**Inline duct fan for 160 mm round duct**

**Who needs it and why**
- Ventilation installers, for extract and supply runs in homes and small offices.
- It sits in a straight run above a ceiling and works for years unseen.

**Air**
- 100 l/s against at least 180 Pa.
- 200 l/s with the duct open.

**Power**
- 230 V, 50 Hz, single phase, at most 120 W.
- Fed by a wall isolator or a speed controller, so any speed up to full may be held.
- An open duct must not overload it.

**Fit**
- Male spigots to EN 1506: 159 mm outside, straight for at least 25 mm.
- Goes between joists 350 mm apart, with at least 15 mm of air on each side.
- At most 250 mm long and 420 mm high.
- At most 6 kg, for one person overhead.
- Mains cable of 6 to 8.5 mm, through an M20 entry.

**Duty and environment**
- Continuous running in any position, in air up to 60 °C.
- IP44 with ducts fitted; IP54 for the wiring space.
- Touchable metal that a fault could make live is earthed.
- Survives 10 g in transport, and a 100 N knock on the wiring enclosure.
- The impeller can be reached for cleaning without disconnecting a wire.

**Business**
- 30,000 a year.
- A middle-priced product: cost matters, but not ahead of service life.
- We are a sheet-metal and moulding shop, and buy motors complete.
- We have no paint line. Final assembly is by hand, with ordinary hand tools.

# The design

## What 180 Pa asks of a 160 mm duct

A two-pole motor under load turns at about 2,560 rpm, or 268 rad/s. The joists leave 350 − 2 × 15 = 320 mm for the casing.

| Wheel | At the brief's limits | Result |
|---|---|---|
| Axial, duct size | Tip at 78 mm runs at 21 m/s; about 0.3 of its 263 Pa dynamic pressure is 80 Pa | Too weak |
| Axial, 300 mm in a swollen casing | 100 l/s through 0.07 m² is 1.4 m/s, against a 40 m/s tip | Stalled |
| Centrifugal, forward-curved | Enough pressure, but power climbs towards free flow | An open duct overloads it |
| Centrifugal, backward-curved | Enough pressure; power peaks at mid flow | Chosen |

The blades end at a radius of 108.5 mm, so they run at 29.1 m/s. At 0.65 of the dynamic pressure, 0.65 × ½ × 1.2 × 29.1² gives about 330 Pa against a shut duct.

The wheel is 222 mm across. That leaves 43 mm to the inside of the casing, where the air turns rearward past the back plate.

## Getting a motor into 250 mm

The motor is 76 mm long from its cap to its mounting face. Behind the wheel it would add about 67 mm to a 226 mm casing, which is too long. An external rotor motor sits inside the wheel instead, with the hub on its 120 mm rotor.

The price is in the eye. The rotor's 91 mm cap leaves π(84.8² − 45.5²), about 16,000 mm², at the inlet cone's mouth. At 200 l/s the air passes there at 12.4 m/s.

## A casing that opens without touching the wiring

A lengthwise split would run its seams through both spigots, under the duct seals. The casing therefore splits across its widest part. The inlet shell's band laps the outlet shell by 16.5 mm, with 0.3 mm of play a side. A foam strip in the band's step seals the joint; the rim bites 1.5 mm into it.

Motor, junction box and wiring all stay on the outlet shell. Four M5 screws release the inlet shell, and open slots in its band pass the screws that stay.

The box stands on top. On the side it would make the fan 367 mm wide, against 320.

## Holding the motor without blocking the air

Carrying the motor from the front would put arms in the eye and tie it to the shell that must come off. A plate across the whole back would close the outlet. The bracket is a channel 84.6 mm wide behind the motor, with eight legs to the outlet shell's rim. Four feet take the rim screws. The other four keep the motor in place when those are out.

Motor and impeller weigh about 2.5 kg, so 10 g is 250 N. The weakest section is the 67 mm neck beyond the flanges:

- moment: 125 N × 34 mm, the mean distance to the feet, = 4,250 N mm
- section modulus: 67 × 2.28² / 6 = 58 mm³
- stress: 73 MPa, against a yield of about 220, which is usual for DX51D but not guaranteed, so the coil order must ask for it

Local peaks are estimated at 166 MPa. The lowest rocking frequency is estimated at 77 Hz, above the 43 Hz of full speed, so no controller setting should hold the fan on it. Both need testing.

Air leaves the wheel spinning, and the spin grows as the passage narrows to the spigot. Six guide vanes on the outlet shell's back wall take it out.

## A wheel that can be moulded and stays tight

Blades between two discs would need a slide in every gap. The wheel is moulded open at the front, with 16 blades on its back plate. The front ring is a second moulding, on a tenon from each blade; every second tenon is staked.

Plastic pressed on a warm rotor would creep loose. A steel ring is moulded into the hub and pressed on with 0.08 mm of interference over 21.5 mm, steel on steel. The rotor's diameter tolerance must be agreed with the motor's maker, so that the loosest pair still grips.

A thin cone carries the inlet throat 4.5 mm into the wheel's eye, with a 1.6 mm gap. The leak is about 867 mm² × 18 m/s × 0.7 = 11 l/s at 200 Pa.

## Materials and processes at 30,000 a year

Dies and moulds pay at this volume. With no paint line, the coil's zinc is the finish on every sheet piece.

| Piece | Material | Process | What it asks of the shape |
|---|---|---|---|
| Inlet and outlet shells | Galvanised steel, deep-drawing grade, 0.76 mm | Draw, pierce, trim | One thickness, generous radii, no undercut |
| Inlet cone | The same, 0.61 mm | Draw, trim; spot weld | An 11 mm straight lap |
| Guide vanes | Galvanised steel, 0.76 mm | Progressive die; spot weld | One shape for all six, flat tab |
| Bracket | Galvanised steel, 2.28 mm | Progressive die | Reliefs at bends, drawn and tapped collars |
| Hub ring | S235 steel tube | Turn, knurl, zinc plate | One chucking |
| Wheel, front ring | PA6-GF30 | Injection mould | Draft, even walls |
| Box, lid | Flame-retardant PP | Injection mould | 1° draft, cored bosses |
| Cord grip | PA6-GF30 V0 | Injection mould | No thick lumps |
| Lid seal | Closed-cell EPDM foam | Steel-rule die | Wide webs |

Bought: the motor with thermal cut-out, a 3 µF capacitor rated for 85 °C, a four-pole terminal block, grommets, foam strip, balance clips and fasteners. The rim screws and the bracket's two lower screws clamp only thin sheet, so they sit on ribbed lock washers.

## Order of assembly

1. Mould the wheel round its hub ring; set and stake the front ring.
2. Press the impeller on the rotor and balance it in two planes with clips.
3. Screw the bracket to the motor from behind, and tie the cable.
4. Weld the vanes into the outlet shell, fit its grommets, and bring the drive in from the front. Drive the two lower bracket screws.
5. Thread the box on the cables and screw it through the shell to the bracket.
6. Weld the cone into the inlet shell and stick in the foam strip. Slide the shell in low under the box, and drive the four rim screws.
7. Fit and wire the terminal block and capacitor, add the cord grip and entry seal, and test. Close the lid on its seal.

Moulding, pressing, balancing, staking and welding are shop work; the rest of the assembly takes ordinary hand tools.

## Check against the brief

| Target | Verdict |
|---|---|
| 100 l/s at 180 Pa | To be tested; about 220 Pa estimated |
| 200 l/s free | Missed; about 180 l/s estimated |
| At most 120 W | To be tested on the fan with the stronger motor; the present one is rated 108 W |
| No overload, duct open | Missed on the estimate; the wheel's peak, 67 to 72 W, takes all that the motor gives, about 67 W, or up to 5 W more; to be tested once that is put right |
| Any controller speed | To be tested |
| Spigots | Met: 159 mm; 30 and 32 mm straight, for 25 |
| Between joists | Met: 313.4 mm, 18 mm of air a side, for 15 |
| Length, height | Met: 226 of 250 mm, and 367 of 420 |
| Mass | Met with the present motor: 5.2 kg of 6; the stronger one may add 0.8 kg at most |
| Cable and entry | Met: grips 4 to 9.5 mm, for 6 to 8.5; 20.5 mm hole |
| 60 °C, continuous, any position | To be tested |
| IP44, IP54 | To be tested |
| Earthing | To be tested on every fan; own wire to the bracket, screws to both shells |
| 10 g, 100 N knock | To be tested |
| Cleaning | Met: inlet duct off, four screws out, no wire touched |
| Service life | Not shown; bearing and capacitor life at 60 °C to be worked out from their makers' data |
| Middle price | Not costed; to be done with the stronger motor |

## Where it is weak

- **Free flow.** A wheel 8 mm larger might reach 195 l/s, but would need 76 to 82 W, in step with this wheel's 67 to 72 W. The running torque of 0.25 N m already makes 67 W, about all this motor gives. The joists rule out a much larger casing. No air rating should be printed before a sample is measured. The full 200 l/s would take a still larger wheel, and a motor of better than 82 / 120 = 68% efficiency. Question to the buyer: will 180 l/s do, or is 200 worth a dearer motor and a new wheel size?
- **Motor load.** The motor must give way to one that delivers more than 72 W at about 2,560 rpm, continuously in air at 60 °C, and draws at most 120 W, so its efficiency must be above 60%; it may be heavier and dearer. The bracket's stress and rocking frequency must be worked out again with its weight. The model that follows still has the 108 W motor and the 222 mm wheel; release waits for the new motor and for the buyer's answer on the wheel.
- **Mass.** The motor is 2.1 kg of the 5.2.
- **Guarding.** The ducts guard the impeller. An open end needs the installer's guard. None is in the model; a label and the instructions must call for it, or a guard be supplied.
- **Back draught.** Nothing closes the duct when the fan stops.
- **Cut edges.** The shells' trimmed edges are bare steel. The zinc beside them gives some protection; a corrosion test must show whether it lasts in damp extract air.

design.py (build123d, millimetres) builds the pieces and their assembly, and ends with product, the parts list, where each made piece names the folder of its shop programs. Its other words: bodies: what moves as one, the first standing still; joins: how the copies of a body hold; joints: a tree, each at 0 in the pose drawn; flexible: thin and springy; cables: drawn only; order: each copy with the way it comes from, and how far; show: about six seconds of the product at work; stands: false if it is held, hung or bolted down; mounted: what a wall, door or bench holds; set: formed after fitting; in_place: wound, tied or threaded where it sits; yearly: how many are made in a year; spec: the ratings, loads, sizes and flows of such a product.

FILE: design.py
from math import atan2, copysign, cos, degrees, radians, sqrt, tan

from build123d import *


# Round pieces lie about z, which runs downstream from the inlet's rim; y is up. Rows are (radius, depth, corner radius).
# Casing
SHEET = 0.76
SPIGOT_R = 159 / 2  # male end for 160 round duct, EN 1506: 30 straight at the inlet, 32 at the outlet
LENGTH = 226
THROAT_R, BAND_R, BAND_FROM, BAND_TO = 14, 156, 105, 124
FLARE_R = BAND_R + 0.7  # the band's edge opens, to lead the outlet shell's rim in
RIM_R, RIM_FROM = BAND_R - SHEET - 0.3, 107.5
INLET = [(SPIGOT_R, 0), (SPIGOT_R, 42, THROAT_R), (152, 54, 28), (153.5, BAND_FROM - 2.5, 2), (BAND_R, BAND_FROM, 2.5),
         (BAND_R, BAND_TO - 2, 4), (FLARE_R, BAND_TO)]
NOZZLE_T, NOZZLE_R, NOZZLE_TO = 0.61, 85.4, 53  # the inlet cone
NOZZLE = [(SPIGOT_R - SHEET, 19), (SPIGOT_R - SHEET, 33, THROAT_R + SHEET), (NOZZLE_R, 49.5, 5), (NOZZLE_R, NOZZLE_TO)]
CONE_FROM, CONE_TO, CONE_ANGLE, NECK_Z = 126, 160, 15, 179
KNEE_R = RIM_R - (CONE_TO - CONE_FROM) * tan(radians(CONE_ANGLE))
OUTLET = [(RIM_R, RIM_FROM), (RIM_R, CONE_FROM, 12), (KNEE_R, CONE_TO, 20), (SPIGOT_R, NECK_Z, 20), (SPIGOT_R, LENGTH)]
STRIP_T, STRIP_W, STRIP_BITE = 4, 6, 1.5  # the seam's foam strip, which the rim squeezes by a third
SCREW_Z, RIM_ANGLE, RIM_SCREW = 116.5, 19.5, 5  # through both shells, left and right of top and bottom
FOOT_ANGLE, FOOT_SCREW, SLOT_W = 9, 4, 13  # the bracket's own screws, through the outlet shell alone, and their slots in the band
RIM_LOCK, FOOT_LOCK = (0.6, 9, 5.3), (0.5, 7, 4.3)  # ribbed lock washers, hidden under these short screws' heads: thickness, outside, bore
GROMMET_Z, GROMMET_HOLE, GROMMET_D, GROMMET_LIP, EARTH_ANGLE = 143, 10, 14, 2, 8
CABLE_D, EARTH_D = 6, 2.4

# Motor
CAP_R, CAP_Z, CAP_T = 45.5, 52, 1.5  # the rotor's drawn cap
BOSS_R, SHAFT_D = 28, 9
DIMPLES, DIMPLE_CIRCLE, DIMPLE_PHASE, DRAIN_CIRCLE, DRAIN_PHASE = 6, 17, 46, 24.5, 157
CAGE_R, CAGE_Z, POCKET_Z, POCKETS, POCKET_CIRCLE, POCKET_PHASE = 56.5, 68, 70.5, 26, 51.5, 87
STACK_R, STACK_Z = 60, 76
STACK_TO, SHOULDER_Z, MOTOR_Z, STATOR_R = 92, 104, 128, 48
BOLT_CIRCLE, LEAD_R = 58, 42  # four M4 of the motor's flange, and its cable outlet

HUB_RING_Z, HUB_RING_D = 82, 124
HUB_BORE, HUB_LEAD = 2 * STACK_R - 0.08, 0.5  # press fit on the rotor, steel on steel
GROOVE_Z, GROOVE_W, GROOVE_D = 86, 3, 122.6
HUB_Z, HUB_R, HUB_KNEE, HUB_FOOT_R, HUB_BLEND = 84, 64.5, 97, 74.5, 10
PLATE_Z, PLATE_T = 116, 2.6
WHEEL_R = 111
BLADES, BLADE_PHASE, BLADE_ROOT, BLADE_DRAFT = 16, 4, 2.8, 0.6
BLADE_ARC = [(85.5, 0), (97, -16.7), (108.5, -29.8)]  # radius and angle: 21 degrees to the tangent at the nose, 27 at the tail
NOSE_Z = NOZZLE_TO + 3
RING_T, RING_Z, EYE_R, EYE_Z = 2, 77, 87, 48.5  # the eye laps the inlet cone by 4.5, and runs 1.6 from it
RING = [(EYE_R, EYE_Z), (EYE_R + 0.2, 58, 12), (96.5, RING_Z, 9), (WHEEL_R, RING_Z)]
TENON_AT, TENON, TENON_PLAY = 0.87, (6, 1.8), 0.15  # how far along the blade; length and width
HEAD_LAP, HEAD_H, STUD_H = 1, 1, 2.7
CLIP_T, CLIP_H, CLIP_L, CLIP_ANGLE = 0.4, 8, 7, BLADE_PHASE + 180  # the balancing machine picks each clip's weight and blade

# Bracket
BRACKET_T, BEND_R, LEG_W, FOOT_Z, FOOT_PLAY, COLLAR_H = 2.28, 4, 16, 109.5, 0.2, 1
BRIDGE_L, WEB_W, FLANGE_L, FLANGE_H, FLANGE_R, RELIEF, NOTCH_R, TIP_R = 260, 72, 224, 26, 12, 5, 3, 3
BRIDGE_W = BRIDGE_L * tan(radians(RIM_ANGLE)) + LEG_W / cos(radians(RIM_ANGLE))
BACK = MOTOR_Z + BRACKET_T
FOOT_R = sqrt((RIM_R - SHEET) ** 2 - (LEG_W / 2) ** 2) - FOOT_PLAY
EARTH_AT, LEAD_AT, TIE_Y, TIE_X = (-22, 66), (0, LEAD_R), 104, 6
BOLTS = [tuple(place.position)[:2] for place in PolarLocations(BOLT_CIRCLE / 2, 4, 45)]
BRACKET_HOLES = [((0, 0), 12), (LEAD_AT, 13), (EARTH_AT, 4.5), ((-TIE_X, TIE_Y), 4), ((TIE_X, TIE_Y), 4)] + [(at, 4.5) for at in BOLTS]

# Guide vanes, on the outlet shell's back wall
VANES, VANE_PHASE, VANE_BEND, JIG_AT, JIG_D = 6, 30, 1, (100, 150), 4
TAB_R, TAB_L, TAB_W, TAB_SAG = 115, 36, 16, 0.08  # the flat tab stands on its edges in the wall's hollow
VANE_IN, VANE_STEP, VANE_OUT, VANE_KNEE, VANE_NOSE, VANE_Z = 62, BRIDGE_L / 2 + 4, 151, 142, 112, 133
VANE_SIDE, SLOPE = TAB_W / 2 + VANE_BEND + SHEET, atan2(NECK_Z - CONE_TO, KNEE_R - SPIGOT_R)
TAB_Z = NECK_Z - (TAB_R - SPIGOT_R) * tan(SLOPE) - (SHEET + TAB_SAG) / cos(SLOPE)
HEEL_IN, HEEL_OUT = (TAB_Z - (r - TAB_R) * tan(SLOPE) - (VANE_BEND + SHEET) / cos(SLOPE) for r in (VANE_IN, VANE_KNEE))
VANE = [(VANE_IN, VANE_Z, 4), (VANE_STEP, VANE_Z, 3), (VANE_STEP, VANE_NOSE, 4), (VANE_OUT, VANE_NOSE, 4), (VANE_OUT, CONE_FROM, 12),
        (VANE_KNEE, HEEL_OUT, 14), (VANE_IN, HEEL_IN, 10)]

# Junction box, about the middle of its underside
BOX_Y, BOX_R, BOX_W, BOX_CORNER, WALL, DRAFT = 107, 157, 103, 7.5, 2.2, 1
LEDGE_Z, LID_Z, RIM_Z, BOX_H = 40, 42, 47.8, 52.5
LID_W, LID_PLAY, LID_T, CROWN = 108, 0.2, 2, 1
ENTRY_Z, ENTRY_D, ENTRY_MOUTH, SKIN = 21.5, 20.5, 25, 0.8  # entries for M20 fittings
FRONT_ENTRY, SIDE_ENTRY = 9, 22
FEET = [(-42, -46, 4), (0, -37, 2.5), (42, -46, 4)]  # place and height
NOTCH_AT, NOTCH_W, NOTCH_H = (30.5, 38), 7, 1.3
SEAL_OUT, SEAL_W, SEAL_T = BOX_W + 0.6, 5, 4  # it wedges in the lid's skirt, and the rim squeezes it by a third
SLEEVE_D, SLEEVE_L, WASHER_D, RUBBER_T = 6, 9, 12, 2
SEAT_H = SLEEVE_L - 0.8 * RUBBER_T  # the sleeve takes the screw's force; the rubber washer, squeezed by a fifth, holds and seals the box
SADDLE_X, SADDLE_Y, SADDLE_L = 10.5, 33.5, 27
LID_SCREWS, WELL_Z = [(x, y) for x in (-39, 39) for y in (-39, 39)], 46.5
BLOCK_AT, BLOCK_Z, BLOCK_W, POLE = (-5, -SIDE_ENTRY), 13, 20, 10
GRIP_X, GRIP_Z, GRIP_SPAN, GRIP_T = 28, ENTRY_Z, 18, 3.5  # the grip closes to 2.8, for cables of 4 to 9.5
CAPACITOR_AT, CAPACITOR, LUG_Y, LUG_H = (-39, -14), (18, 38, 28), 25, 12
PILOT_DEPTH, RIB_T, RIB_END, RIB_Z, RIB_LOW, RIB_OFF = 14, 1.6, BOX_W / 2 - 1.3, 12, 6.5, 7.5  # low ribs clear an M20 lock nut
BLOCK_SCREWS = [(BLOCK_AT[0], BLOCK_AT[1] + y) for y in (-POLE, POLE)]
GRIP_SCREWS = [(GRIP_X, -SIDE_ENTRY + y) for y in (-GRIP_SPAN / 2, GRIP_SPAN / 2)]
LUG_SCREW, SEAT_Y = (CAPACITOR_AT[0], CAPACITOR_AT[1] + LUG_Y), SCREW_Z - BOX_Y
BOSSES = [(BLOCK_SCREWS, BLOCK_Z, 6, 2.3), ([LUG_SCREW], RIB_Z + LUG_H, 7, 2.8), (GRIP_SCREWS, GRIP_Z, 7, 2.8),
          (LID_SCREWS, WELL_Z, 7.5, 2.8)]  # places, top, across, pilot
RIBS = [((-RIB_END, SEAT_Y - RIB_OFF), (RIB_END, SEAT_Y - RIB_OFF), RIB_Z), ((-RIB_END, SEAT_Y + RIB_OFF), (41, SEAT_Y + RIB_OFF), RIB_Z),
        ((39, SEAT_Y + RIB_OFF), (RIB_END, SEAT_Y + RIB_OFF), RIB_LOW), ((-RIB_END, -26), (-30, -26), RIB_Z), ((BLOCK_AT[0], -RIB_END), BLOCK_SCREWS[0], 10),
        *[(at, (RIB_END, at[1]), RIB_LOW) for at in GRIP_SCREWS], (*GRIP_SCREWS, ENTRY_Z - 4),
        *[((x, y), end, LEDGE_Z - 2) for x, y in LID_SCREWS for end in ((copysign(RIB_END, x), y), (x, copysign(RIB_END, y)))]]  # from, to, top

# Places
AXIS = Plane((0, 0, FLARE_R), x_dir=(-1, 0, 0), z_dir=(0, 1, 0)).location
BOX = Pos(0, BOX_Y, FLARE_R + BOX_R)
IN_BOX = BOX.inverse() * AXIS
RIM_ANGLES, FOOT_ANGLES = ([90 - a, 90 + a, 270 - a, 270 + a] for a in (RIM_ANGLE, FOOT_ANGLE))
RIM_PLACES, FOOT_PLACES = ([Rot(0, 0, a) * Pos(r, 0, SCREW_Z) * Rot(0, 90, 0) for a in angles] for r, angles in ((BAND_R, RIM_ANGLES), (RIM_R, FOOT_ANGLES)))
BOX_PLACES = FOOT_PLACES[:2]
TAB = Pos(TAB_R, 0, TAB_Z) * Rot(0, degrees(SLOPE), 0)
GROMMET = Pos(0, RIM_R - (GROMMET_Z - CONE_FROM) * tan(radians(CONE_ANGLE)), GROMMET_Z) * Rot(CONE_ANGLE - 90, 0, 0)
GROMMETS = [GROMMET, Rot(0, 0, EARTH_ANGLE) * GROMMET]
BOX_SCREWS = [tuple((IN_BOX * place * Pos(0, 0, SEAT_H / 2)).position)[:2] for place in BOX_PLACES]
CABLE_HOLES = [tuple((IN_BOX * place * Pos(0, 0, 2 * GROMMET_LIP)).position)[:2] for place in GROMMETS]
BLADE = Edge.make_three_point_arc(*(Vector(r, 0).rotate(Axis.Z, a) for r, a in BLADE_ARC))
TENONS = [place * Plane(BLADE @ TENON_AT, x_dir=BLADE % TENON_AT, z_dir=(0, 0, 1)).location for place in PolarLocations(0, BLADES, BLADE_PHASE)]
BOTTOM = (Align.CENTER, Align.CENTER, Align.MIN)
TOP = (Align.CENTER, Align.CENTER, Align.MAX)


def section(rows, wall=0, side=Side.LEFT):
    """A half section through rows; with wall, a skin of that thickness beside the open line."""
    with BuildSketch(Plane.XZ) as sketch:
        with BuildLine():
            corners = [row[2] if len(row) == 3 else 0 for row in (rows[1:-1] if wall else rows)]
            FilletPolyline([row[:2] for row in rows], radius=corners, close=not wall)
            if wall:
                offset(amount=wall, side=side)
        make_face()
    return sketch.sketch


def wall_plane(turn, along=0, z=ENTRY_Z):
    """The box's leaning outer wall, facing out: turn 0 is the front, 90 the right side."""
    out = BOX_W / 2 - (LEDGE_Z - z) * tan(radians(DRAFT))
    return Rot(0, 0, turn) * Pos(along, -out, z) * Rot(90 + DRAFT, 0, 0)


def make_inlet_shell():
    with BuildPart() as shell:
        revolve(section(INLET, SHEET), Axis.Z)
        split(bisect_by=Plane.XY.offset(BAND_TO), keep=Keep.BOTTOM)
        with Locations(RIM_PLACES):
            Cylinder((RIM_SCREW + 1) / 2, 10, mode=Mode.SUBTRACT)
        # open slots pass the bracket's screws and the box's pads, which set the shell in line with the rim screws' threads
        with BuildSketch(Plane.XZ):
            with Locations([(x, BAND_TO) for x, _ in BOX_SCREWS]):
                SlotCenterToCenter(2 * (BAND_TO - SCREW_Z), SLOT_W, rotation=90)
        extrude(amount=FLARE_R, both=True, mode=Mode.SUBTRACT)
    return shell.part


def make_inlet_cone():
    """It carries the throat on into the impeller's eye, so that what leaks back runs along the front ring."""
    with BuildPart() as cone:
        revolve(section(NOZZLE, NOZZLE_T), Axis.Z)
    return cone.part


def make_outlet_shell():
    with BuildPart() as shell:
        revolve(section(OUTLET, SHEET), Axis.Z)
        for places, d in ((RIM_PLACES, RIM_SCREW + 1), (FOOT_PLACES, FOOT_SCREW + 1), (GROMMETS, GROMMET_HOLE)):
            with Locations(places):
                Cylinder(d / 2, 10, mode=Mode.SUBTRACT)
    return shell.part


def make_bracket():
    """A bridge behind the motor: a channel, narrow enough to leave the outlet open. Eight radial legs at its wide ends have tapped feet."""
    outer = BEND_R + BRACKET_T
    with BuildPart() as bracket:
        with BuildSketch(Plane.XY.offset(MOTOR_Z)) as plate:
            Rectangle(BRIDGE_W, BRIDGE_L)
            with Locations([Rot(0, 0, a) for a in RIM_ANGLES + FOOT_ANGLES]):
                Rectangle(FOOT_R - outer, LEG_W, align=(Align.MIN, Align.CENTER))
            fillet([v for v in plate.vertices() if abs(v.X) < BRIDGE_W / 2 - LEG_W / 2 and abs(v.Y) < BRIDGE_L / 2 + 1], NOTCH_R)
            with GridLocations(WEB_W + BRIDGE_W, 0, 2, 1):
                Rectangle(BRIDGE_W, FLANGE_L + 2 * RELIEF, mode=Mode.SUBTRACT)
            with GridLocations(WEB_W, FLANGE_L + RELIEF, 2, 2):
                Circle(RELIEF / 2, mode=Mode.SUBTRACT)
            fillet([v for v in plate.vertices() if abs(v.X) > WEB_W / 2 + 1 and abs(v.Y) < BRIDGE_L / 2 - RELIEF], NOTCH_R)
            for at, d in BRACKET_HOLES:
                with Locations(at):
                    Circle(d / 2, mode=Mode.SUBTRACT)
        extrude(amount=BRACKET_T)
        foot = section([(FOOT_R - 2 * outer, BACK), (FOOT_R, BACK, outer), (FOOT_R, FOOT_Z)], BRACKET_T, Side.RIGHT)
        flange = section([(WEB_W / 2 - outer, MOTOR_Z), (WEB_W / 2 + outer, MOTOR_Z, outer), (WEB_W / 2 + outer, MOTOR_Z + FLANGE_H)], BRACKET_T)
        for a in RIM_ANGLES + FOOT_ANGLES:
            extrude(foot.rotate(Axis.Z, a), LEG_W / 2, both=True)
        for a in (0, 180):
            extrude(flange.rotate(Axis.Z, a), FLANGE_L / 2, both=True)
        for level, radius in ((0, TIP_R), (-1, FLANGE_R)):
            fillet([edge for edge in bracket.edges().group_by(Axis.Z)[level] if edge.length < 2 * BRACKET_T], radius)
        for angles, d in ((RIM_ANGLES, RIM_SCREW), (FOOT_ANGLES, FOOT_SCREW)):
            with Locations([Rot(0, 0, a) * Pos(FOOT_R - BRACKET_T, 0, SCREW_Z) * Rot(0, -90, 0) for a in angles]):
                Cylinder((d + BRACKET_T) / 2, COLLAR_H, align=BOTTOM)
                Cylinder(d / 2, 3 * BRACKET_T, mode=Mode.SUBTRACT)
    return bracket.part


def make_guide_vane():
    """It takes the swirl out of the air on its way to the outlet. Its nose reaches past the bracket; its tab is spot welded to the back wall."""
    with BuildPart() as vane:
        extrude(Pos(0, VANE_SIDE) * section(VANE), SHEET, dir=(0, -1, 0))
        tab = section([(-TAB_W / 2, 0), (VANE_SIDE, 0, VANE_BEND + SHEET), (VANE_SIDE, -TAB_W / 2)], SHEET, Side.RIGHT)
        extrude(TAB * tab.rotate(Axis.Z, 90), TAB_L / 2, both=True)
        with Locations((JIG_AT[0], VANE_SIDE, JIG_AT[1])):
            Cylinder(JIG_D / 2, 4 * SHEET, rotation=(90, 0, 0), mode=Mode.SUBTRACT)
    return vane.part


def make_hub_ring():
    """The wheel is moulded round it, keyed by its straight knurl and its groove. It is pressed on the rotor, up to the shoulder there."""
    with BuildPart() as ring:
        with BuildSketch(Plane.XY.offset(HUB_RING_Z)):
            Circle(HUB_RING_D / 2)
            Circle(HUB_BORE / 2, mode=Mode.SUBTRACT)
        extrude(amount=SHOULDER_Z - HUB_RING_Z)
        chamfer(ring.edges().group_by(Axis.Z)[-1].sort_by(SortBy.RADIUS)[0], HUB_LEAD)
        with BuildSketch(Plane.XY.offset(GROOVE_Z)):
            Circle(HUB_RING_D / 2)
            Circle(GROOVE_D / 2, mode=Mode.SUBTRACT)
        extrude(amount=GROOVE_W, mode=Mode.SUBTRACT)
    return ring.part


def make_wheel(staked=True):
    """Back plate, backward-curved blades and hub. Each blade ends in a tenon in the front ring; every second one is staked over it."""
    bore, back = HUB_BORE / 2, PLATE_Z + PLATE_T
    with BuildPart() as blade:
        with BuildSketch(Plane.XY.offset(PLATE_Z)):
            SlotArc(BLADE, BLADE_ROOT)
        extrude(amount=PLATE_Z - NOSE_Z, dir=(0, 0, -1), taper=BLADE_DRAFT)
    with BuildPart() as wheel:
        revolve(section([(bore, HUB_Z), (HUB_R, HUB_Z, 1), (HUB_R + 0.5, HUB_KNEE, 20), (HUB_FOOT_R, PLATE_Z, HUB_BLEND), (WHEEL_R, PLATE_Z), (WHEEL_R, back),
                         (HUB_FOOT_R - 1.6, back, HUB_BLEND + PLATE_T), (HUB_R - 1.4, HUB_KNEE + 2), (bore, HUB_KNEE + 2)]), Axis.Z)
        add(make_hub_ring(), mode=Mode.SUBTRACT)
        with PolarLocations(0, BLADES, BLADE_PHASE):
            add(blade.part)
        plate = wheel.faces().filter_by(Plane.XY).filter_by_position(Axis.Z, PLATE_Z - 0.1, PLATE_Z + 0.1)[0]
        fillet([edge for wire in plate.inner_wires() if len(wire.edges()) > 1 for edge in wire.edges()], 0.7)
        # the front ring's seat, the tenons, and their heads, which are moulded as studs of the same volume
        revolve(section(RING + [(WHEEL_R, EYE_Z)]), Axis.Z, mode=Mode.SUBTRACT)
        with BuildSketch(Plane.XY.offset(RING_Z)):
            with Locations(TENONS):
                SlotOverall(*TENON)
        extrude(amount=-RING_T)
        with BuildSketch(Plane.XY.offset(RING_Z - RING_T)):
            with Locations(TENONS[::2]):
                SlotOverall(*(size + 2 * HEAD_LAP if staked else size for size in TENON))
        extrude(amount=-HEAD_H if staked else -STUD_H)
    return wheel.part


def make_front_ring():
    """Its eye laps the inlet cone; its flat rim, on which the staking horn bears, has a slot for each blade's tenon."""
    with BuildPart() as ring:
        revolve(section(RING, RING_T, Side.RIGHT), Axis.Z)
        with BuildSketch(Plane.XY.offset(RING_Z)):
            with Locations(TENONS):
                SlotOverall(*(size + TENON_PLAY for size in TENON))
        extrude(amount=-RING_T, mode=Mode.SUBTRACT)
    return ring.part


def make_box():
    lean = LEDGE_Z * tan(radians(DRAFT))
    with BuildPart() as box:
        with BuildSketch():
            RectangleRounded(BOX_W - 2 * lean, BOX_W - 2 * lean, BOX_CORNER - lean)
        extrude(amount=LEDGE_Z, taper=-DRAFT)
        fillet(box.edges().group_by(Axis.Z)[0], 3)
        with BuildSketch(Plane.XY.offset(LEDGE_Z)):
            RectangleRounded(LID_W, LID_W, BOX_CORNER + (LID_W - BOX_W) / 2)
        extrude(amount=LID_Z - LEDGE_Z)
        with BuildSketch(Plane.XY.offset(LID_Z)):
            RectangleRounded(BOX_W, BOX_W, BOX_CORNER)
        extrude(amount=RIM_Z - LID_Z, taper=DRAFT)
        with BuildSketch(Plane.XY.offset(WALL)):
            RectangleRounded(BOX_W - 2 * (lean + WALL), BOX_W - 2 * (lean + WALL), BOX_CORNER - lean - WALL)
        extrude(amount=RIM_Z, taper=-DRAFT, mode=Mode.SUBTRACT)
        fillet(box.faces().filter_by(Plane.XY).sort_by(Axis.Z)[1].edges(), 1.2)
        # a ring knockout in front, two sunk ones on the right; the nearer is open for the mains
        with Locations(wall_plane(0, FRONT_ENTRY)):
            add(ring_knockout(), mode=Mode.SUBTRACT)
        with Locations([wall_plane(90, y) for y in (-SIDE_ENTRY, SIDE_ENTRY)]):
            Cone(ENTRY_D / 2, ENTRY_MOUTH / 2, WALL - SKIN, align=TOP, mode=Mode.SUBTRACT)
        with Locations(wall_plane(90, -SIDE_ENTRY)):
            Cylinder(ENTRY_D / 2, 2 * WALL + 1, mode=Mode.SUBTRACT)
        for x, y, height in FEET:
            with Locations((x, y, 1)):
                Cone(1.5, 2, height + 1, align=TOP)
        add(box_seating())
        with Locations([IN_BOX * place for place in BOX_PLACES]):
            Cylinder(SLEEVE_D / 2 + 0.1, 2 * SLEEVE_L, mode=Mode.SUBTRACT)
        with Locations(CABLE_HOLES):
            Cylinder(GROMMET_HOLE / 2, 2 * WALL, mode=Mode.SUBTRACT)
        # floor ribs, the cord's saddle and the screw bosses; tall bosses are cored from below
        for start, end, top in RIBS:
            with BuildSketch(Plane.XY.offset(WALL)):
                with Locations((Vector(start) + Vector(end)) / 2):
                    Rectangle(*(max(abs(b - a), RIB_T) for a, b in zip(start, end)))
            extrude(amount=top - WALL, taper=0.55)
        for places, top, d, pilot in BOSSES:
            deep = min(top - WALL, PILOT_DEPTH)
            with Locations([(*at, top) for at in places]):
                Cone(d / 2 + top * tan(radians(DRAFT)), d / 2, top - 1, align=TOP)
                Cone(pilot / 2 - deep / 100, pilot / 2, deep, align=TOP, mode=Mode.SUBTRACT)
            if top > deep + 2 * WALL:
                with Locations(places):
                    Cone(2 + (top - deep) * tan(radians(DRAFT)), 2, top - deep - WALL, align=BOTTOM, mode=Mode.SUBTRACT)
    return box.part

def box_seating():
    """Screw pads and saddles. All stand on the outlet shell, so that the inlet shell slides out from under the box."""
    with BuildPart() as casing:
        revolve(section([(0, RIM_FROM), *OUTLET, (0, LENGTH)]), Axis.Z)
    with BuildPart() as seating:
        with BuildSketch():
            with Locations([(x, SADDLE_Y) for x in (-SADDLE_X, SADDLE_X)]):
                Rectangle(WALL, SADDLE_L)
        extrude(amount=13, dir=(0, 0, -1), taper=DRAFT)
        with Locations(BOX_SCREWS):
            Cone(SLOT_W / 2 - 1, SLOT_W / 2 - 0.8, 6, align=TOP)
            Cone(WASHER_D / 2 + 0.9, WASHER_D / 2 + 0.8, 5, align=BOTTOM)
        with Locations(IN_BOX):
            add(casing.part, mode=Mode.SUBTRACT)
        with Locations([IN_BOX * place * Pos(0, 0, SEAT_H) for place in BOX_PLACES]):
            Cylinder(WASHER_D, 5, align=BOTTOM, mode=Mode.SUBTRACT)
    return seating.part


def ring_knockout():
    inner, outer, deep = ENTRY_D / 2, ENTRY_MOUTH / 2, WALL - SKIN
    with BuildPart() as cut:
        revolve(section([(0, 1), (outer, 1), (outer, 0), (outer - 0.8, -deep), (inner + 0.4, -deep), (inner - 0.2, -0.4), (0, -0.4)]), Axis.Z)
    return cut.part


def make_lid():
    inner, ceiling = BOX_W + 2 * LID_PLAY, BOX_H - LID_T
    with BuildPart() as lid:
        with BuildSketch(Plane.XY.offset(LID_Z)):
            RectangleRounded(LID_W, LID_W, BOX_CORNER + (LID_W - BOX_W) / 2)
        extrude(amount=BOX_H - LID_Z, taper=DRAFT)
        fillet(lid.edges().group_by(Axis.Z)[-1], 2)
        with BuildSketch(Plane.XY.offset(LID_Z)):
            RectangleRounded(inner, inner, BOX_CORNER + LID_PLAY)
        extrude(amount=ceiling - LID_Z, taper=DRAFT, mode=Mode.SUBTRACT)
        fillet(lid.faces().filter_by(Plane.XY).sort_by(Axis.Z)[1].edges(), 0.6)
        for z, mode in ((BOX_H, Mode.ADD), (ceiling, Mode.SUBTRACT)):
            revolve(section([(0, z - 1), (46, z - 1), (46, z), (20, z + CROWN, 700), (0, z + CROWN)]), Axis.Z, mode=mode)
        # pry notches
        with Locations([Rot(0, 0, turn) * Pos(NOTCH_AT[turn // 90 % 2], -LID_W / 2, LID_Z) for turn in (0, 90, 180, 270)]):
            Box(NOTCH_W, 2.6, 2 * NOTCH_H, mode=Mode.SUBTRACT)
        # a well for a screw in each corner, so that the lid fits any way round
        with Locations([(*at, WELL_Z) for at in LID_SCREWS]):
            Cone(6.6, 6.8, ceiling - WELL_Z, align=BOTTOM)
            with Locations((0, 0, LID_T)):
                Cone(4.7, 4.9, BOX_H - WELL_Z, align=BOTTOM, mode=Mode.SUBTRACT)
            Cylinder(2, 10, mode=Mode.SUBTRACT)
    return lid.part


def make_lid_seal():
    with BuildPart() as seal:
        with BuildSketch():
            RectangleRounded(SEAL_OUT, SEAL_OUT, BOX_CORNER)
            RectangleRounded(SEAL_OUT - 2 * SEAL_W, SEAL_OUT - 2 * SEAL_W, BOX_CORNER - SEAL_W, mode=Mode.SUBTRACT)
        extrude(amount=SEAL_T)
    return seal.part


def make_cord_grip():
    with BuildPart() as grip:
        with BuildSketch():
            SlotCenterToCenter(GRIP_SPAN, 9, rotation=90)
        extrude(amount=GRIP_T, taper=2)
        with BuildSketch(Plane.XY.rotated((180, 0, 0))):
            Rectangle(2, GRIP_SPAN - 9)
        extrude(amount=1.2, taper=25)
        with GridLocations(0, GRIP_SPAN, 1, 2):
            Cylinder(2, 3 * GRIP_T, mode=Mode.SUBTRACT)
    return grip.part


# The bought motor: its fixed flange, and the parts of its rotor
def make_motor_stator():
    with BuildPart() as stator:
        bore = SHAFT_D / 2 + 0.03
        revolve(section([(bore, 64), (36, 64), (36, STACK_Z), (STATOR_R, STACK_Z), (STATOR_R, STACK_TO), (36, STACK_TO), (36, SHOULDER_Z), (16, SHOULDER_Z),
                         (16, 116), (53, 116), (52, MOTOR_Z, 3), (0, MOTOR_Z), (0, 120), (bore, 120)]), Axis.Z)
        with Locations((0, 0, MOTOR_Z)):
            with Locations(BOLTS):
                Cylinder(2, 11, align=TOP, mode=Mode.SUBTRACT)
            with Locations(LEAD_AT):
                Cone(6, 5, 5, align=BOTTOM)
    return stator.part


def make_rotor_stack():
    """The lamination stack, with holes for balance weights in front, and behind it a sleeve with a shoulder for the impeller."""
    bore = STATOR_R + 0.3
    with BuildPart() as stack:
        revolve(section([(CAP_R, POCKET_Z), (CAGE_R - 0.8, POCKET_Z), (CAGE_R - 0.8, STACK_Z), (STACK_R, STACK_Z, 0.8), (STACK_R, SHOULDER_Z),
                         (STACK_R + 2, SHOULDER_Z), (STACK_R + 2, SHOULDER_Z + 2), (STACK_R - 2, SHOULDER_Z + 2), (STACK_R - 2, STACK_TO),
                         (bore, STACK_TO), (bore, STACK_Z), (CAP_R, STACK_Z)]), Axis.Z)
        with Locations((0, 0, POCKET_Z)):
            with PolarLocations(POCKET_CIRCLE - 0.3, POCKETS, POCKET_PHASE):
                Cylinder(3.1, 6, align=BOTTOM, mode=Mode.SUBTRACT)
    return stack.part


def make_rotor_cage():
    """The cage's end ring, with its ring of pockets."""
    with BuildPart() as cage:
        revolve(section([(CAP_R, CAGE_Z), (CAGE_R, CAGE_Z + 1.5, 0.5), (CAGE_R, STACK_Z), (CAGE_R - 0.8, STACK_Z), (CAGE_R - 0.8, POCKET_Z), (CAP_R, POCKET_Z)]), Axis.Z)
        with BuildSketch(Plane.XY.offset(CAGE_Z)):
            with PolarLocations(POCKET_CIRCLE, POCKETS, POCKET_PHASE):
                Circle(3.6)
                Rectangle(3.9, 7.2, align=(Align.MIN, Align.CENTER))
        extrude(amount=POCKET_Z - CAGE_Z, mode=Mode.SUBTRACT)
    return cage.part


def make_rotor_cap():
    with BuildPart() as cap:
        revolve(section([(BOSS_R, CAP_Z), (CAP_R, CAP_Z, 6), (CAP_R, STACK_Z)], CAP_T), Axis.Z)
    return cap.part


def make_rotor_hub():
    """The hub with its six rivet dimples, two drain holes and the shaft."""
    r, z = SHAFT_D / 2, CAP_Z
    with BuildPart() as hub:
        revolve(section([(0, z), (r - 0.5, z), (r, z + 0.5), (r, z + 2), (6.8, z + 2), (8.3, z), (24.7, z), (24.7, z - 0.8), (BOSS_R - 0.4, z - 0.8),
                         (BOSS_R, z), (BOSS_R, z + 6), (8, z + 6), (8, 63.9), (r, 63.9), (r, 119), (0, 119)]), Axis.Z)
        with BuildPart(mode=Mode.PRIVATE) as dimple:
            revolve(section([(0, z - 1), (5.6, z - 1), (5.6, z), (4.6, z + 3, 2.5), (2, z + 3), (2, z + 3.8), (0, z + 3.8)]), Axis.Z)
        with PolarLocations(DIMPLE_CIRCLE, DIMPLES, DIMPLE_PHASE):
            add(dimple.part, mode=Mode.SUBTRACT)
        with Locations((0, 0, z)):
            with PolarLocations(DRAIN_CIRCLE, 2, DRAIN_PHASE):
                Cylinder(2.2, 14, mode=Mode.SUBTRACT)
    return hub.part


# Other bought parts
def make_terminal_block():
    with BuildPart() as block:
        Box(8, 4 * POLE - 2, 6, align=BOTTOM)
        with GridLocations(0, POLE, 1, 4):
            Box(BLOCK_W, 7, 9, align=BOTTOM)
        with GridLocations(12, POLE, 2, 4):
            Cylinder(3.2, 16, align=BOTTOM)
            with Locations((0, 0, 11)):
                Cylinder(2.2, 6, align=BOTTOM, mode=Mode.SUBTRACT)
        with GridLocations(BLOCK_W, POLE, 2, 4):
            with Locations((0, 0, 4.5)):
                Cylinder(2.4, 8, rotation=(0, 90, 0), mode=Mode.SUBTRACT)
        with GridLocations(0, 2 * POLE, 1, 2):
            Cylinder(1.6, 20, mode=Mode.SUBTRACT)
            with Locations((0, 0, 6)):
                Cylinder(3, 12, align=BOTTOM, mode=Mode.SUBTRACT)
    return block.part


def make_capacitor():
    with BuildPart() as capacitor:
        Box(*CAPACITOR, align=BOTTOM)
        fillet(capacitor.edges().filter_by(Axis.Z), 2)
        with BuildSketch(Plane.XY.offset(LUG_H)):
            with Locations((0, LUG_Y - 4)):
                SlotCenterToCenter(8, 9, rotation=90)
            with Locations((0, LUG_Y)):
                Circle(2.1, mode=Mode.SUBTRACT)
        extrude(amount=2)
    return capacitor.part


def make_grommet(cable, wall):
    r, neck, lip, bore = GROMMET_D / 2, GROMMET_HOLE / 2, GROMMET_LIP, cable / 2 - 0.25
    with BuildPart() as grommet:
        revolve(section([(bore, lip), (r, lip, 0.5), (r, 0), (neck, 0), (neck, -wall), (neck + 0.9, -wall),
                         (neck - 0.5, -wall - 2.5), (bore, -wall - 2.5)]), Axis.Z)
    return grommet.part


def make_seam_seal():
    """A self-adhesive strip, laid round the step inside the inlet shell."""
    r, z = BAND_R - SHEET, RIM_FROM + STRIP_BITE
    with BuildPart() as seal:
        revolve(section([(r - STRIP_T, z - STRIP_W), (r, z - STRIP_W), (r, z), (r - STRIP_T, z)]), Axis.Z)
        revolve(section(INLET + [(FLARE_R, 0)]) + section(INLET, SHEET), Axis.Z, mode=Mode.SUBTRACT)
    return seal.part


def make_balance_clip(z):
    """It grips a blade's nose at the depth z, where the spin presses it home."""
    gap = BLADE_ROOT - 2 * (PLATE_Z - z) * tan(radians(BLADE_DRAFT))
    with BuildPart() as clip:
        with BuildSketch(Plane.XY.offset(z)):
            SlotArc(BLADE, gap + 2 * CLIP_T)
            SlotArc(BLADE, gap, mode=Mode.SUBTRACT)
            with Locations(BLADE @ 0):
                Circle(CLIP_L, mode=Mode.INTERSECT)
        extrude(amount=CLIP_H)
    return clip.part


def make_entry_seal():
    """Its skin is pierced by the mains cable."""
    r, step = ENTRY_D / 2, SKIN - WALL
    with BuildPart() as seal:
        revolve(section([(0, step), (r - 1.5, step), (r - 1, step + 0.8), (r + 1.7, step + 0.8), (r + 0.45, step), (r + 0.45, -WALL), (r + 1.2, -WALL), (r - 0.3, -WALL - 3),
                         (r - 1.5, -WALL - 3), (r - 1.5, step - 0.6), (0, step - 0.6)]), Axis.Z)
    return seal.part


def make_cable_tie():
    x, top = TIE_X - 1.5, BACK + CABLE_D
    with BuildPart() as tie:
        with BuildSketch(Plane.XZ):
            loop = Polygon((-x, MOTOR_Z), (x, MOTOR_Z), (x, BACK), (2, top), (-2, top), (-x, BACK), align=None)
            offset(amount=1)
            add(loop, mode=Mode.SUBTRACT)
        extrude(amount=1.25, both=True)
        with Locations((0, 0, top)):
            Box(4.5, 4.5, 3.5, align=BOTTOM)
    return tie.part


def make_earth_lug():
    with BuildPart() as lug:
        with BuildSketch():
            Circle(4)
            Rectangle(12, 4, align=(Align.MIN, Align.CENTER))
            Circle(2.15, mode=Mode.SUBTRACT)
        extrude(amount=0.8)
        with Locations((11, 0, 2)):
            Cylinder(1.9, 7, rotation=(0, 90, 0))
    return lug.part


def make_screw(d, length, head_d, head_h, point):
    with BuildPart() as screw:
        revolve(section([(0, -length), (0.1 * d if point > 1 else 0.4 * d, -length), (d / 2, point - length), (d / 2, 0), (head_d / 2, 0),
                         (head_d / 2, head_h, 0.55 * head_h), (0, head_h)]), Axis.Z)
        with Locations((0, 0, head_h)):
            for turn in (0, 90):
                Box(d, d / 5, head_h, rotation=(0, 0, turn), mode=Mode.SUBTRACT)
    return screw.part


def make_button_screw():
    with BuildPart() as screw:
        revolve(section([(0, -8), (1.6, -8), (2, -7.5), (2, 0), (3.8, 0), (3.8, 1, 0.6), (2, 2.2, 1), (0, 2.2)]), Axis.Z)
        with BuildSketch(Plane.XY.offset(2.2)):
            RegularPolygon(1.25, 6, major_radius=False)
        extrude(amount=-1.3, mode=Mode.SUBTRACT)
    return screw.part


def make_tapping(d, length):
    return make_screw(d, length, 1.9 * d, 0.83 * d, 0.8 * d)


def make_washer(thickness, outside=9, bore=4.3):
    with BuildPart() as washer:
        Cylinder(outside / 2, thickness, align=BOTTOM)
        Cylinder(bore / 2, thickness, align=BOTTOM, mode=Mode.SUBTRACT)
    return washer.part


def make_nut(d, flats, height):
    with BuildPart() as nut:
        with BuildSketch():
            RegularPolygon(flats / 2, 6, major_radius=False)
            Circle(d / 2, mode=Mode.SUBTRACT)
        extrude(amount=height)
    return nut.part


if __name__ == "__main__":
    rim_screw = make_screw(RIM_SCREW, 8, 9.5, 3.7, 0.6)
    earth_screw, motor_screw, box_screw = (make_screw(4, length, 8, 3.1, 0.5) for length in (8, 10, 16))
    block_screw, grip_screw, boss_screw = make_tapping(2.9, 16), make_tapping(3.5, 16), make_tapping(3.5, 13)
    washer, sealing_washer = make_washer(0.5), make_washer(0.8)
    rim_lock, foot_lock = make_washer(*RIM_LOCK), make_washer(*FOOT_LOCK)
    sleeve, rubber_washer, box_washer = make_washer(SLEEVE_L, SLEEVE_D), make_washer(RUBBER_T, WASHER_D, SLEEVE_D), make_washer(1, WASHER_D)
    guide_vane = make_guide_vane()
    bolts = [AXIS * Pos(*at, BACK) for at in BOLTS]
    seats = [AXIS * place for place in BOX_PLACES]
    wells = [BOX * Pos(*at, WELL_Z + LID_T) for at in LID_SCREWS]
    assembly = Compound(children=[
        AXIS * make_inlet_shell(),  # Inlet shell-1
        AXIS * make_inlet_cone(),  # Inlet cone-1
        AXIS * make_seam_seal(),  # Seam seal-1
        AXIS * make_outlet_shell(),  # Outlet shell-1
        *[AXIS * place * guide_vane for place in PolarLocations(0, VANES, VANE_PHASE)],  # Guide vane
        AXIS * make_bracket(),  # Bracket-1
        AXIS * make_hub_ring(),  # Hub ring-1
        AXIS * make_wheel(),  # Impeller wheel-1
        AXIS * make_front_ring(),  # Impeller front ring-1
        AXIS * Rot(0, 0, CLIP_ANGLE) * make_balance_clip(NOSE_Z + CLIP_H),  # Front balance clip-1
        AXIS * Rot(0, 0, CLIP_ANGLE) * make_balance_clip(PLATE_Z - CLIP_H - 2),  # Rear balance clip-1
        AXIS * make_motor_stator(),  # Motor stator-1
        AXIS * make_rotor_stack(),  # Motor rotor-1
        AXIS * make_rotor_cage(),  # Motor cage ring-1
        AXIS * make_rotor_cap(),  # Motor cap-1
        AXIS * make_rotor_hub(),  # Motor hub-1
        *[place * washer for place in bolts],  # Spring washer
        *[place * Pos(0, 0, 0.5) * motor_screw for place in bolts],  # Motor screw
        AXIS * Pos(*EARTH_AT, BACK) * Rot(0, 0, 90) * make_earth_lug(),  # Earth lug-1
        AXIS * Pos(*EARTH_AT, BACK + 0.8) * washer,  # Spring washer-5
        AXIS * Pos(*EARTH_AT, BACK + 1.3) * earth_screw,  # Earth screw-1
        AXIS * Pos(*EARTH_AT, MOTOR_Z - 3.2) * make_nut(4, 7, 3.2),  # Earth nut-1
        AXIS * Pos(0, TIE_Y) * make_cable_tie(),  # Cable tie-1
        AXIS * GROMMETS[0] * make_grommet(CABLE_D, SHEET),  # Cable grommet-1
        AXIS * GROMMETS[1] * make_grommet(EARTH_D, SHEET),  # Earth grommet-1
        *[AXIS * place * rim_lock for place in RIM_PLACES],  # Rim lock washer
        *[AXIS * place * Pos(0, 0, RIM_LOCK[0]) * rim_screw for place in RIM_PLACES],  # Rim screw
        *[AXIS * place * foot_lock for place in FOOT_PLACES[2:]],  # Bracket lock washer
        *[AXIS * place * Pos(0, 0, FOOT_LOCK[0]) * make_button_screw() for place in FOOT_PLACES[2:]],  # Bracket screw
        BOX * make_box(),  # Junction box-1
        BOX * Pos(*CABLE_HOLES[0], WALL) * make_grommet(CABLE_D, WALL),  # Box cable grommet-1
        BOX * Pos(*CABLE_HOLES[1], WALL) * make_grommet(EARTH_D, WALL),  # Box earth grommet-1
        *[place * sleeve for place in seats],  # Sleeve
        *[place * Pos(0, 0, SLEEVE_L - RUBBER_T) * rubber_washer for place in seats],  # Rubber washer
        *[place * Pos(0, 0, SLEEVE_L) * box_washer for place in seats],  # Box washer
        *[place * Pos(0, 0, SLEEVE_L + 1) * box_screw for place in seats],  # Box screw
        BOX * Pos(*BLOCK_AT, BLOCK_Z) * make_terminal_block(),  # Terminal block-1
        *[BOX * Pos(*at, BLOCK_Z + 6) * block_screw for at in BLOCK_SCREWS],  # Block screw
        BOX * Pos(*CAPACITOR_AT, RIB_Z) * make_capacitor(),  # Capacitor-1
        BOX * Pos(*LUG_SCREW, RIB_Z + LUG_H + 2) * boss_screw,  # Capacitor screw-1
        BOX * Pos(GRIP_X, -SIDE_ENTRY, GRIP_Z) * make_cord_grip(),  # Cord grip-1
        *[BOX * Pos(*at, GRIP_Z + GRIP_T) * grip_screw for at in GRIP_SCREWS],  # Grip screw
        BOX * wall_plane(90, -SIDE_ENTRY) * make_entry_seal(),  # Entry seal-1
        BOX * Pos(0, 0, BOX_H - LID_T - SEAL_T) * make_lid_seal(),  # Lid seal-1
        BOX * make_lid(),  # Lid-1
        *[place * sealing_washer for place in wells],  # Sealing washer
        *[place * Pos(0, 0, 0.8) * boss_screw for place in wells],  # Lid screw
    ])

MOTOR = "external rotor motor 230 V 108 W 2560 rpm, class F, ball bearings, with thermal cut-out and 4-core cable"
STEEL = "galvanised steel DX51D"  # the drawn pieces take the deep-drawing grade of the same coil, DX54D
UP, FRONT, REAR = [0, 0, 1], [0, -1, 0], [0, 1, 0]
ROTOR = ["Motor rotor-1", "Motor cage ring-1", "Motor cap-1", "Motor hub-1"]
CLIPS = ["Front balance clip-1", "Rear balance clip-1"]


def copies(name, count):
    return [f"{name}-{k + 1}" for k in range(count)]


def via(place, at, way):
    """A cable's point and direction, given in the frame of place."""
    start = (place * Pos(*at)).position
    return ["casing", list(start), list((place * Pos(Vector(at) + Vector(way))).position - start)]


def core(colour, *points):
    return {"d": 2, "finish": colour + " plastic", "through": list(points)}


def pole(k, side=0):
    """The motor side of pole k: earth, neutral, live, auxiliary."""
    return via(BOX, (BLOCK_AT[0] - BLOCK_W / 2 + 3.5, BLOCK_AT[1] + (k - 1.5) * POLE + side, BLOCK_Z + 4.5), (1, 0, 0))


def outward(place):
    return via(AXIS * place, (0, 0, 0), UP)[2]


def grommet(cable, wall):
    return {"bought": f"cable grommet, hole 10, wall {wall}, cable {cable}", "material": "rubber EPDM", "finish": "black rubber", "grams": 1}


def lock_washer(thickness, outside, bore, grams):
    return {"bought": f"ribbed lock washer {bore} x {outside} x {thickness}, zinc plated", "material": "spring steel", "finish": "zinc steel", "grams": grams}


BALANCE_CLIP = {"material": "stainless spring steel 301", "finish": "steel", "grams": 0.4, "flexible": True}
SHEATH_END = (*CABLE_HOLES[0], 14)

product = {
    "name": "Inline centrifugal duct fan 160",
    "yearly": 30000,
    "pieces": {
        "Inlet shell": {"folder": "inlet_shell", "material": STEEL, "finish": "zinc steel"},
        "Inlet cone": {"folder": "inlet_cone", "material": STEEL, "finish": "zinc steel"},
        "Outlet shell": {"folder": "outlet_shell", "material": STEEL, "finish": "zinc steel"},
        "Guide vane": {"folder": "guide_vane", "material": STEEL, "finish": "zinc steel"},
        "Bracket": {"folder": "bracket", "material": STEEL, "finish": "zinc steel"},
        "Hub ring": {"folder": "hub_ring", "material": "mild steel S235", "finish": "blackened steel"},  # zinc with a black passivation
        "Impeller wheel": {"folder": "impeller_wheel", "material": "PA6-GF30", "finish": "#2b2c2a plastic", "set": True},
        "Impeller front ring": {"folder": "impeller_front_ring", "material": "PA6-GF30", "finish": "#2b2c2a plastic"},
        "Junction box": {"folder": "junction_box", "material": "PP V0", "finish": "#e6e6e6 plastic"},
        "Lid": {"folder": "lid", "material": "PP V0", "finish": "#e6e6e6 plastic"},
        "Lid seal": {"folder": "lid_seal", "material": "foam", "finish": "grey foam"},  # closed-cell EPDM
        "Cord grip": {"folder": "cord_grip", "material": "PA6-GF30 V0", "finish": "#e6e0d4 plastic"},
        "Motor stator": {"bought": MOTOR, "material": "aluminium", "finish": "#303030 paint", "grams": 1150,
                         "threads": [{"male": False, "d": 4, "pitch": 0.7, "from": [*at, MOTOR_Z], "to": [*at, MOTOR_Z - 11]} for at in BOLTS]},
        "Motor rotor": {"bought": MOTOR, "material": "steel", "finish": "#c0b49c paint", "grams": 700},  # varnished laminations
        "Motor cage ring": {"bought": MOTOR, "material": "aluminium", "finish": "#1b1a1a paint", "grams": 20},
        "Motor cap": {"bought": MOTOR, "material": "steel", "finish": "#4a4744 paint", "grams": 110},
        "Motor hub": {"bought": MOTOR, "material": "steel", "finish": "#877f79 paint", "grams": 150},
        "Terminal block": {"bought": "terminal block 4-pole 400 V 16 A 2.5 mm2", "material": "PA6", "finish": "#e8e2cf plastic", "grams": 16},
        "Capacitor": {"bought": "motor run capacitor 3 uF 450 V, 85 C, fail-safe class S2, box type with lug and leads", "material": "PP", "finish": "black plastic", "grams": 28},
        "Cable grommet": grommet("6", 0.8),
        "Earth grommet": grommet("2 to 3", 0.8),
        "Box cable grommet": grommet("6", 2),
        "Box earth grommet": grommet("2 to 3", 2),
        "Seam seal": {"bought": "self-adhesive sealing strip 6 x 4, closed-cell EPDM", "material": "foam", "finish": "grey foam", "grams": 3},
        "Front balance clip": {"bought": "fan balancing clip for blades of 2", **BALANCE_CLIP},
        "Rear balance clip": {"bought": "fan balancing clip for blades of 3", **BALANCE_CLIP},
        "Entry seal": {"bought": "membrane grommet M20", "material": "silicone", "finish": "clear", "grams": 1},
        "Cable tie": {"bought": "cable tie 2.5 x 100", "material": "PA6", "finish": "black plastic", "grams": 0.3, "flexible": True},

        "Earth lug": {"bought": "ring terminal M4, 1.5 mm2", "material": "brass", "finish": "brass", "grams": 1},
        "Earth screw": {"bought": "ISO7045 M4x8"},
        "Earth nut": {"bought": "ISO4032 M4"},
        "Spring washer": {"bought": "DIN137 M4"},
        "Motor screw": {"bought": "ISO7045 M4x10"},
        "Rim screw": {"bought": "ISO7045 M5x8"},
        "Rim lock washer": lock_washer(*RIM_LOCK, grams=0.2),
        "Bracket screw": {"bought": "ISO7380 M4x8"},
        "Bracket lock washer": lock_washer(*FOOT_LOCK, grams=0.1),
        "Box screw": {"bought": "ISO7045 M4x16"},  # with a locking patch
        "Sleeve": {"bought": "spacer sleeve 4.3 x 6 x 9, zinc plated", "material": "steel", "finish": "zinc steel", "grams": 1},
        "Rubber washer": {"bought": "rubber washer 6 x 12 x 2", "material": "rubber EPDM", "finish": "black rubber", "grams": 0.2},
        "Box washer": {"bought": "large washer ISO 7093, 4.3 x 12 x 1, zinc plated", "material": "steel", "finish": "zinc steel", "grams": 0.8},
        "Sealing washer": {"bought": "NYLON M4"},
        "Block screw": {"bought": "TAPPING 2.9x16"},
        "Capacitor screw": {"bought": "TAPPING 3.5x13"},
        "Grip screw": {"bought": "TAPPING 3.5x16"},
        "Lid screw": {"bought": "TAPPING 3.5x13"},
    },
    "bodies": {"casing": ["Outlet shell-1"], "impeller": ROTOR + ["Hub ring-1", "Impeller wheel-1", "Impeller front ring-1"] + CLIPS},
    "joins": [
        ["Hub ring-1", "Motor rotor-1", "press"],
        ["Impeller wheel-1", "Hub ring-1", "overmould"],
        ["Impeller wheel-1", "Impeller front ring-1", "stake"],  # ultrasonic
        *[[clip, "Impeller wheel-1", "clamp"] for clip in CLIPS],
        ["Inlet cone-1", "Inlet shell-1", "weld"],  # six spot welds through the lap
        *[[vane, "Outlet shell-1", "weld"] for vane in copies("Guide vane", VANES)],  # two spot welds through each tab, in a jig
        ["Seam seal-1", "Inlet shell-1", "glue"],
        ["Cable grommet-1", "Outlet shell-1", "snap"],
        ["Earth grommet-1", "Outlet shell-1", "snap"],
        ["Box cable grommet-1", "Junction box-1", "snap"],
        ["Box earth grommet-1", "Junction box-1", "snap"],
        ["Entry seal-1", "Junction box-1", "snap"],
        ["Cable tie-1", "Bracket-1", "tie"],
    ],
    "joints": [{"name": "spin", "type": "hinge", "on": "casing", "moves": "impeller", "at": [0, STACK_Z, FLARE_R], "axis": REAR}],
    # The motor cable, its four cores, the capacitor across neutral and auxiliary, and the casing's own earth wire.
    # The installer brings the mains, fused and switched at the wall, to the block's free side
    "cables": [
        {"d": CABLE_D, "finish": "grey rubber", "through": [
            via(AXIS, (*LEAD_AT, MOTOR_Z + 5), UP), via(AXIS, (0, LEAD_R + 20, MOTOR_Z + 24), (0, 1, 0)), via(AXIS, (0, TIE_Y, BACK + CABLE_D / 2), (0, 1, 0)),
            via(AXIS * GROMMETS[0], (0, 0, -4), UP), via(BOX, (*CABLE_HOLES[0], 0), UP), via(BOX, SHEATH_END, UP)]},
        *[core(colour, via(BOX, SHEATH_END, UP), via(BOX, (-18 - 2 * k, 12, 32 - 3 * k), FRONT), pole(k)) for k, colour in enumerate(("#9acd32", "black", "blue", "brown"))],
        *[core("white", via(BOX, (CAPACITOR_AT[0], CAPACITOR_AT[1] + y, RIB_Z + CAPACITOR[2]), UP), via(BOX, (-26, CAPACITOR_AT[1] + y, 34), (0, 0, -1)), pole(k, 1))
          for k, y in ((1, -13), (3, 7))],
        {"d": EARTH_D, "finish": "#9acd32 plastic", "through": [
            via(AXIS, (EARTH_AT[0], EARTH_AT[1] + 14, BACK + 2), (0, 1, 0)), via(AXIS * GROMMETS[1], (0, 0, -4), UP), via(BOX, (*CABLE_HOLES[1], 0), UP),
            via(BOX, (*CABLE_HOLES[1], 20), UP), via(BOX, (-20, 0, 38), FRONT), pole(0, -1)]},
    ],
    "order": [
        {"group": "impeller", "steps": [{"put": ["Hub ring-1"]}, {"put": ["Impeller wheel-1"], "from": FRONT, "travel": 30},
                                        {"put": ["Impeller front ring-1"], "from": FRONT, "travel": 30}]},
        {"group": "bracket", "steps": [
            {"put": ["Bracket-1"]},
            *[{"put": [name], "from": REAR, "travel": 20} for name in ("Earth lug-1", "Spring washer-5", "Earth screw-1")],
            {"put": ["Earth nut-1"], "from": FRONT, "travel": 20}]},
        {"group": "drive", "steps": [
            {"put": ["Motor stator-1"] + ROTOR},
            {"put": ["@impeller"], "from": FRONT, "travel": 80},
            # the impeller is balanced on its motor, in two planes, to G6.3
            {"put": CLIPS, "from": via(AXIS * Rot(0, 0, CLIP_ANGLE), (0, 0, 0), -(BLADE % 0.06))[2], "travel": 9},
            {"put": ["@bracket"], "from": REAR, "travel": 40},
            {"put": copies("Spring washer", 4), "from": REAR, "travel": 20},
            {"put": copies("Motor screw", 4), "from": REAR, "travel": 20},
            {"put": ["Cable tie-1"], "in_place": "tied"}]},
        {"group": "box", "steps": [{"put": ["Junction box-1"]}, {"put": ["Box cable grommet-1", "Box earth grommet-1"], "from": UP, "travel": 60}]},
        {"group": "inlet", "steps": [{"put": ["Inlet shell-1"]}, *[{"put": [name], "from": REAR, "travel": 110} for name in ("Inlet cone-1", "Seam seal-1")]]},
        {"put": ["Outlet shell-1"]},
        {"put": copies("Guide vane", VANES), "from": FRONT, "travel": 80},
        *[{"put": [name], "from": outward(place), "travel": 10} for name, place in zip(("Cable grommet-1", "Earth grommet-1"), GROMMETS)],
        {"put": ["@drive"], "from": FRONT, "travel": 60},
        *[{"put": [f"{name}-{k + 1}"], "from": outward(place), "travel": 20}
          for k, place in enumerate(FOOT_PLACES[2:]) for name in ("Bracket lock washer", "Bracket screw")],
        {"put": ["@box"], "from": UP, "travel": 30},
        *[{"put": [f"{name}-{k + 1}"], "from": outward(place), "travel": 60}
          for name in ("Sleeve", "Rubber washer", "Box washer", "Box screw") for k, place in enumerate(BOX_PLACES)],
        # the inlet shell comes in low, under the box's middle foot; it goes on last, and comes off for cleaning with the rim screws alone
        {"put": ["@inlet"], "path": [[0, -22, 0], [0, 0, -4], [0, -80, 0]]},
        *[{"put": [f"{name}-{k + 1}"], "from": outward(place), "travel": 20}
          for k, place in enumerate(RIM_PLACES) for name in ("Rim lock washer", "Rim screw")],
        *[{"put": names, "from": UP, "travel": 60} for names in (
            ["Terminal block-1"], copies("Block screw", 2), ["Capacitor-1"], ["Capacitor screw-1"],
            ["Cord grip-1"], copies("Grip screw", 2))],
        {"put": ["Entry seal-1"], "from": [1, 0, 0], "travel": 10},
        {"group": "cover", "steps": [{"put": ["Lid-1"]}, {"put": ["Lid seal-1"], "from": [0, 0, -1], "travel": 15}]},
        *[{"put": names, "from": UP, "travel": 20} for names in (["@cover"], copies("Sealing washer", 4), copies("Lid screw", 4))],
    ],
    "show": [{"move": {"spin": 180}, "seconds": 1.5}, {"move": {"spin": 1800}, "seconds": 4.5, "steady": True}],
    "stands": False,
    "mounted": ["Inlet shell-1", "Outlet shell-1"],  # a duct is clamped on each spigot, and the ducts guard the impeller
    "spec": {"volts": 230, "watts": 108, "ip": 44, "size": [2 * FLARE_R, LENGTH, FLARE_R + BOX_R + BOX_H + CROWN], "grams": 5200,
             "loads": [{"on": "Lid-1", "newtons": 100, "way": [1, 0, 0]}, {"on": "Lid-1", "newtons": 100, "way": REAR},  # a knock on the box
                       {"on": "Motor stator-1", "newtons": 250, "way": FRONT}, {"joint": "spin", "newton_metres": 0.25}],  # 10 g in transport; the running torque
             "flows": [{"of": "air", "bar": 0.004, "in": [0, 10, FLARE_R], "out": [0, LENGTH - 10, FLARE_R]}]},
}
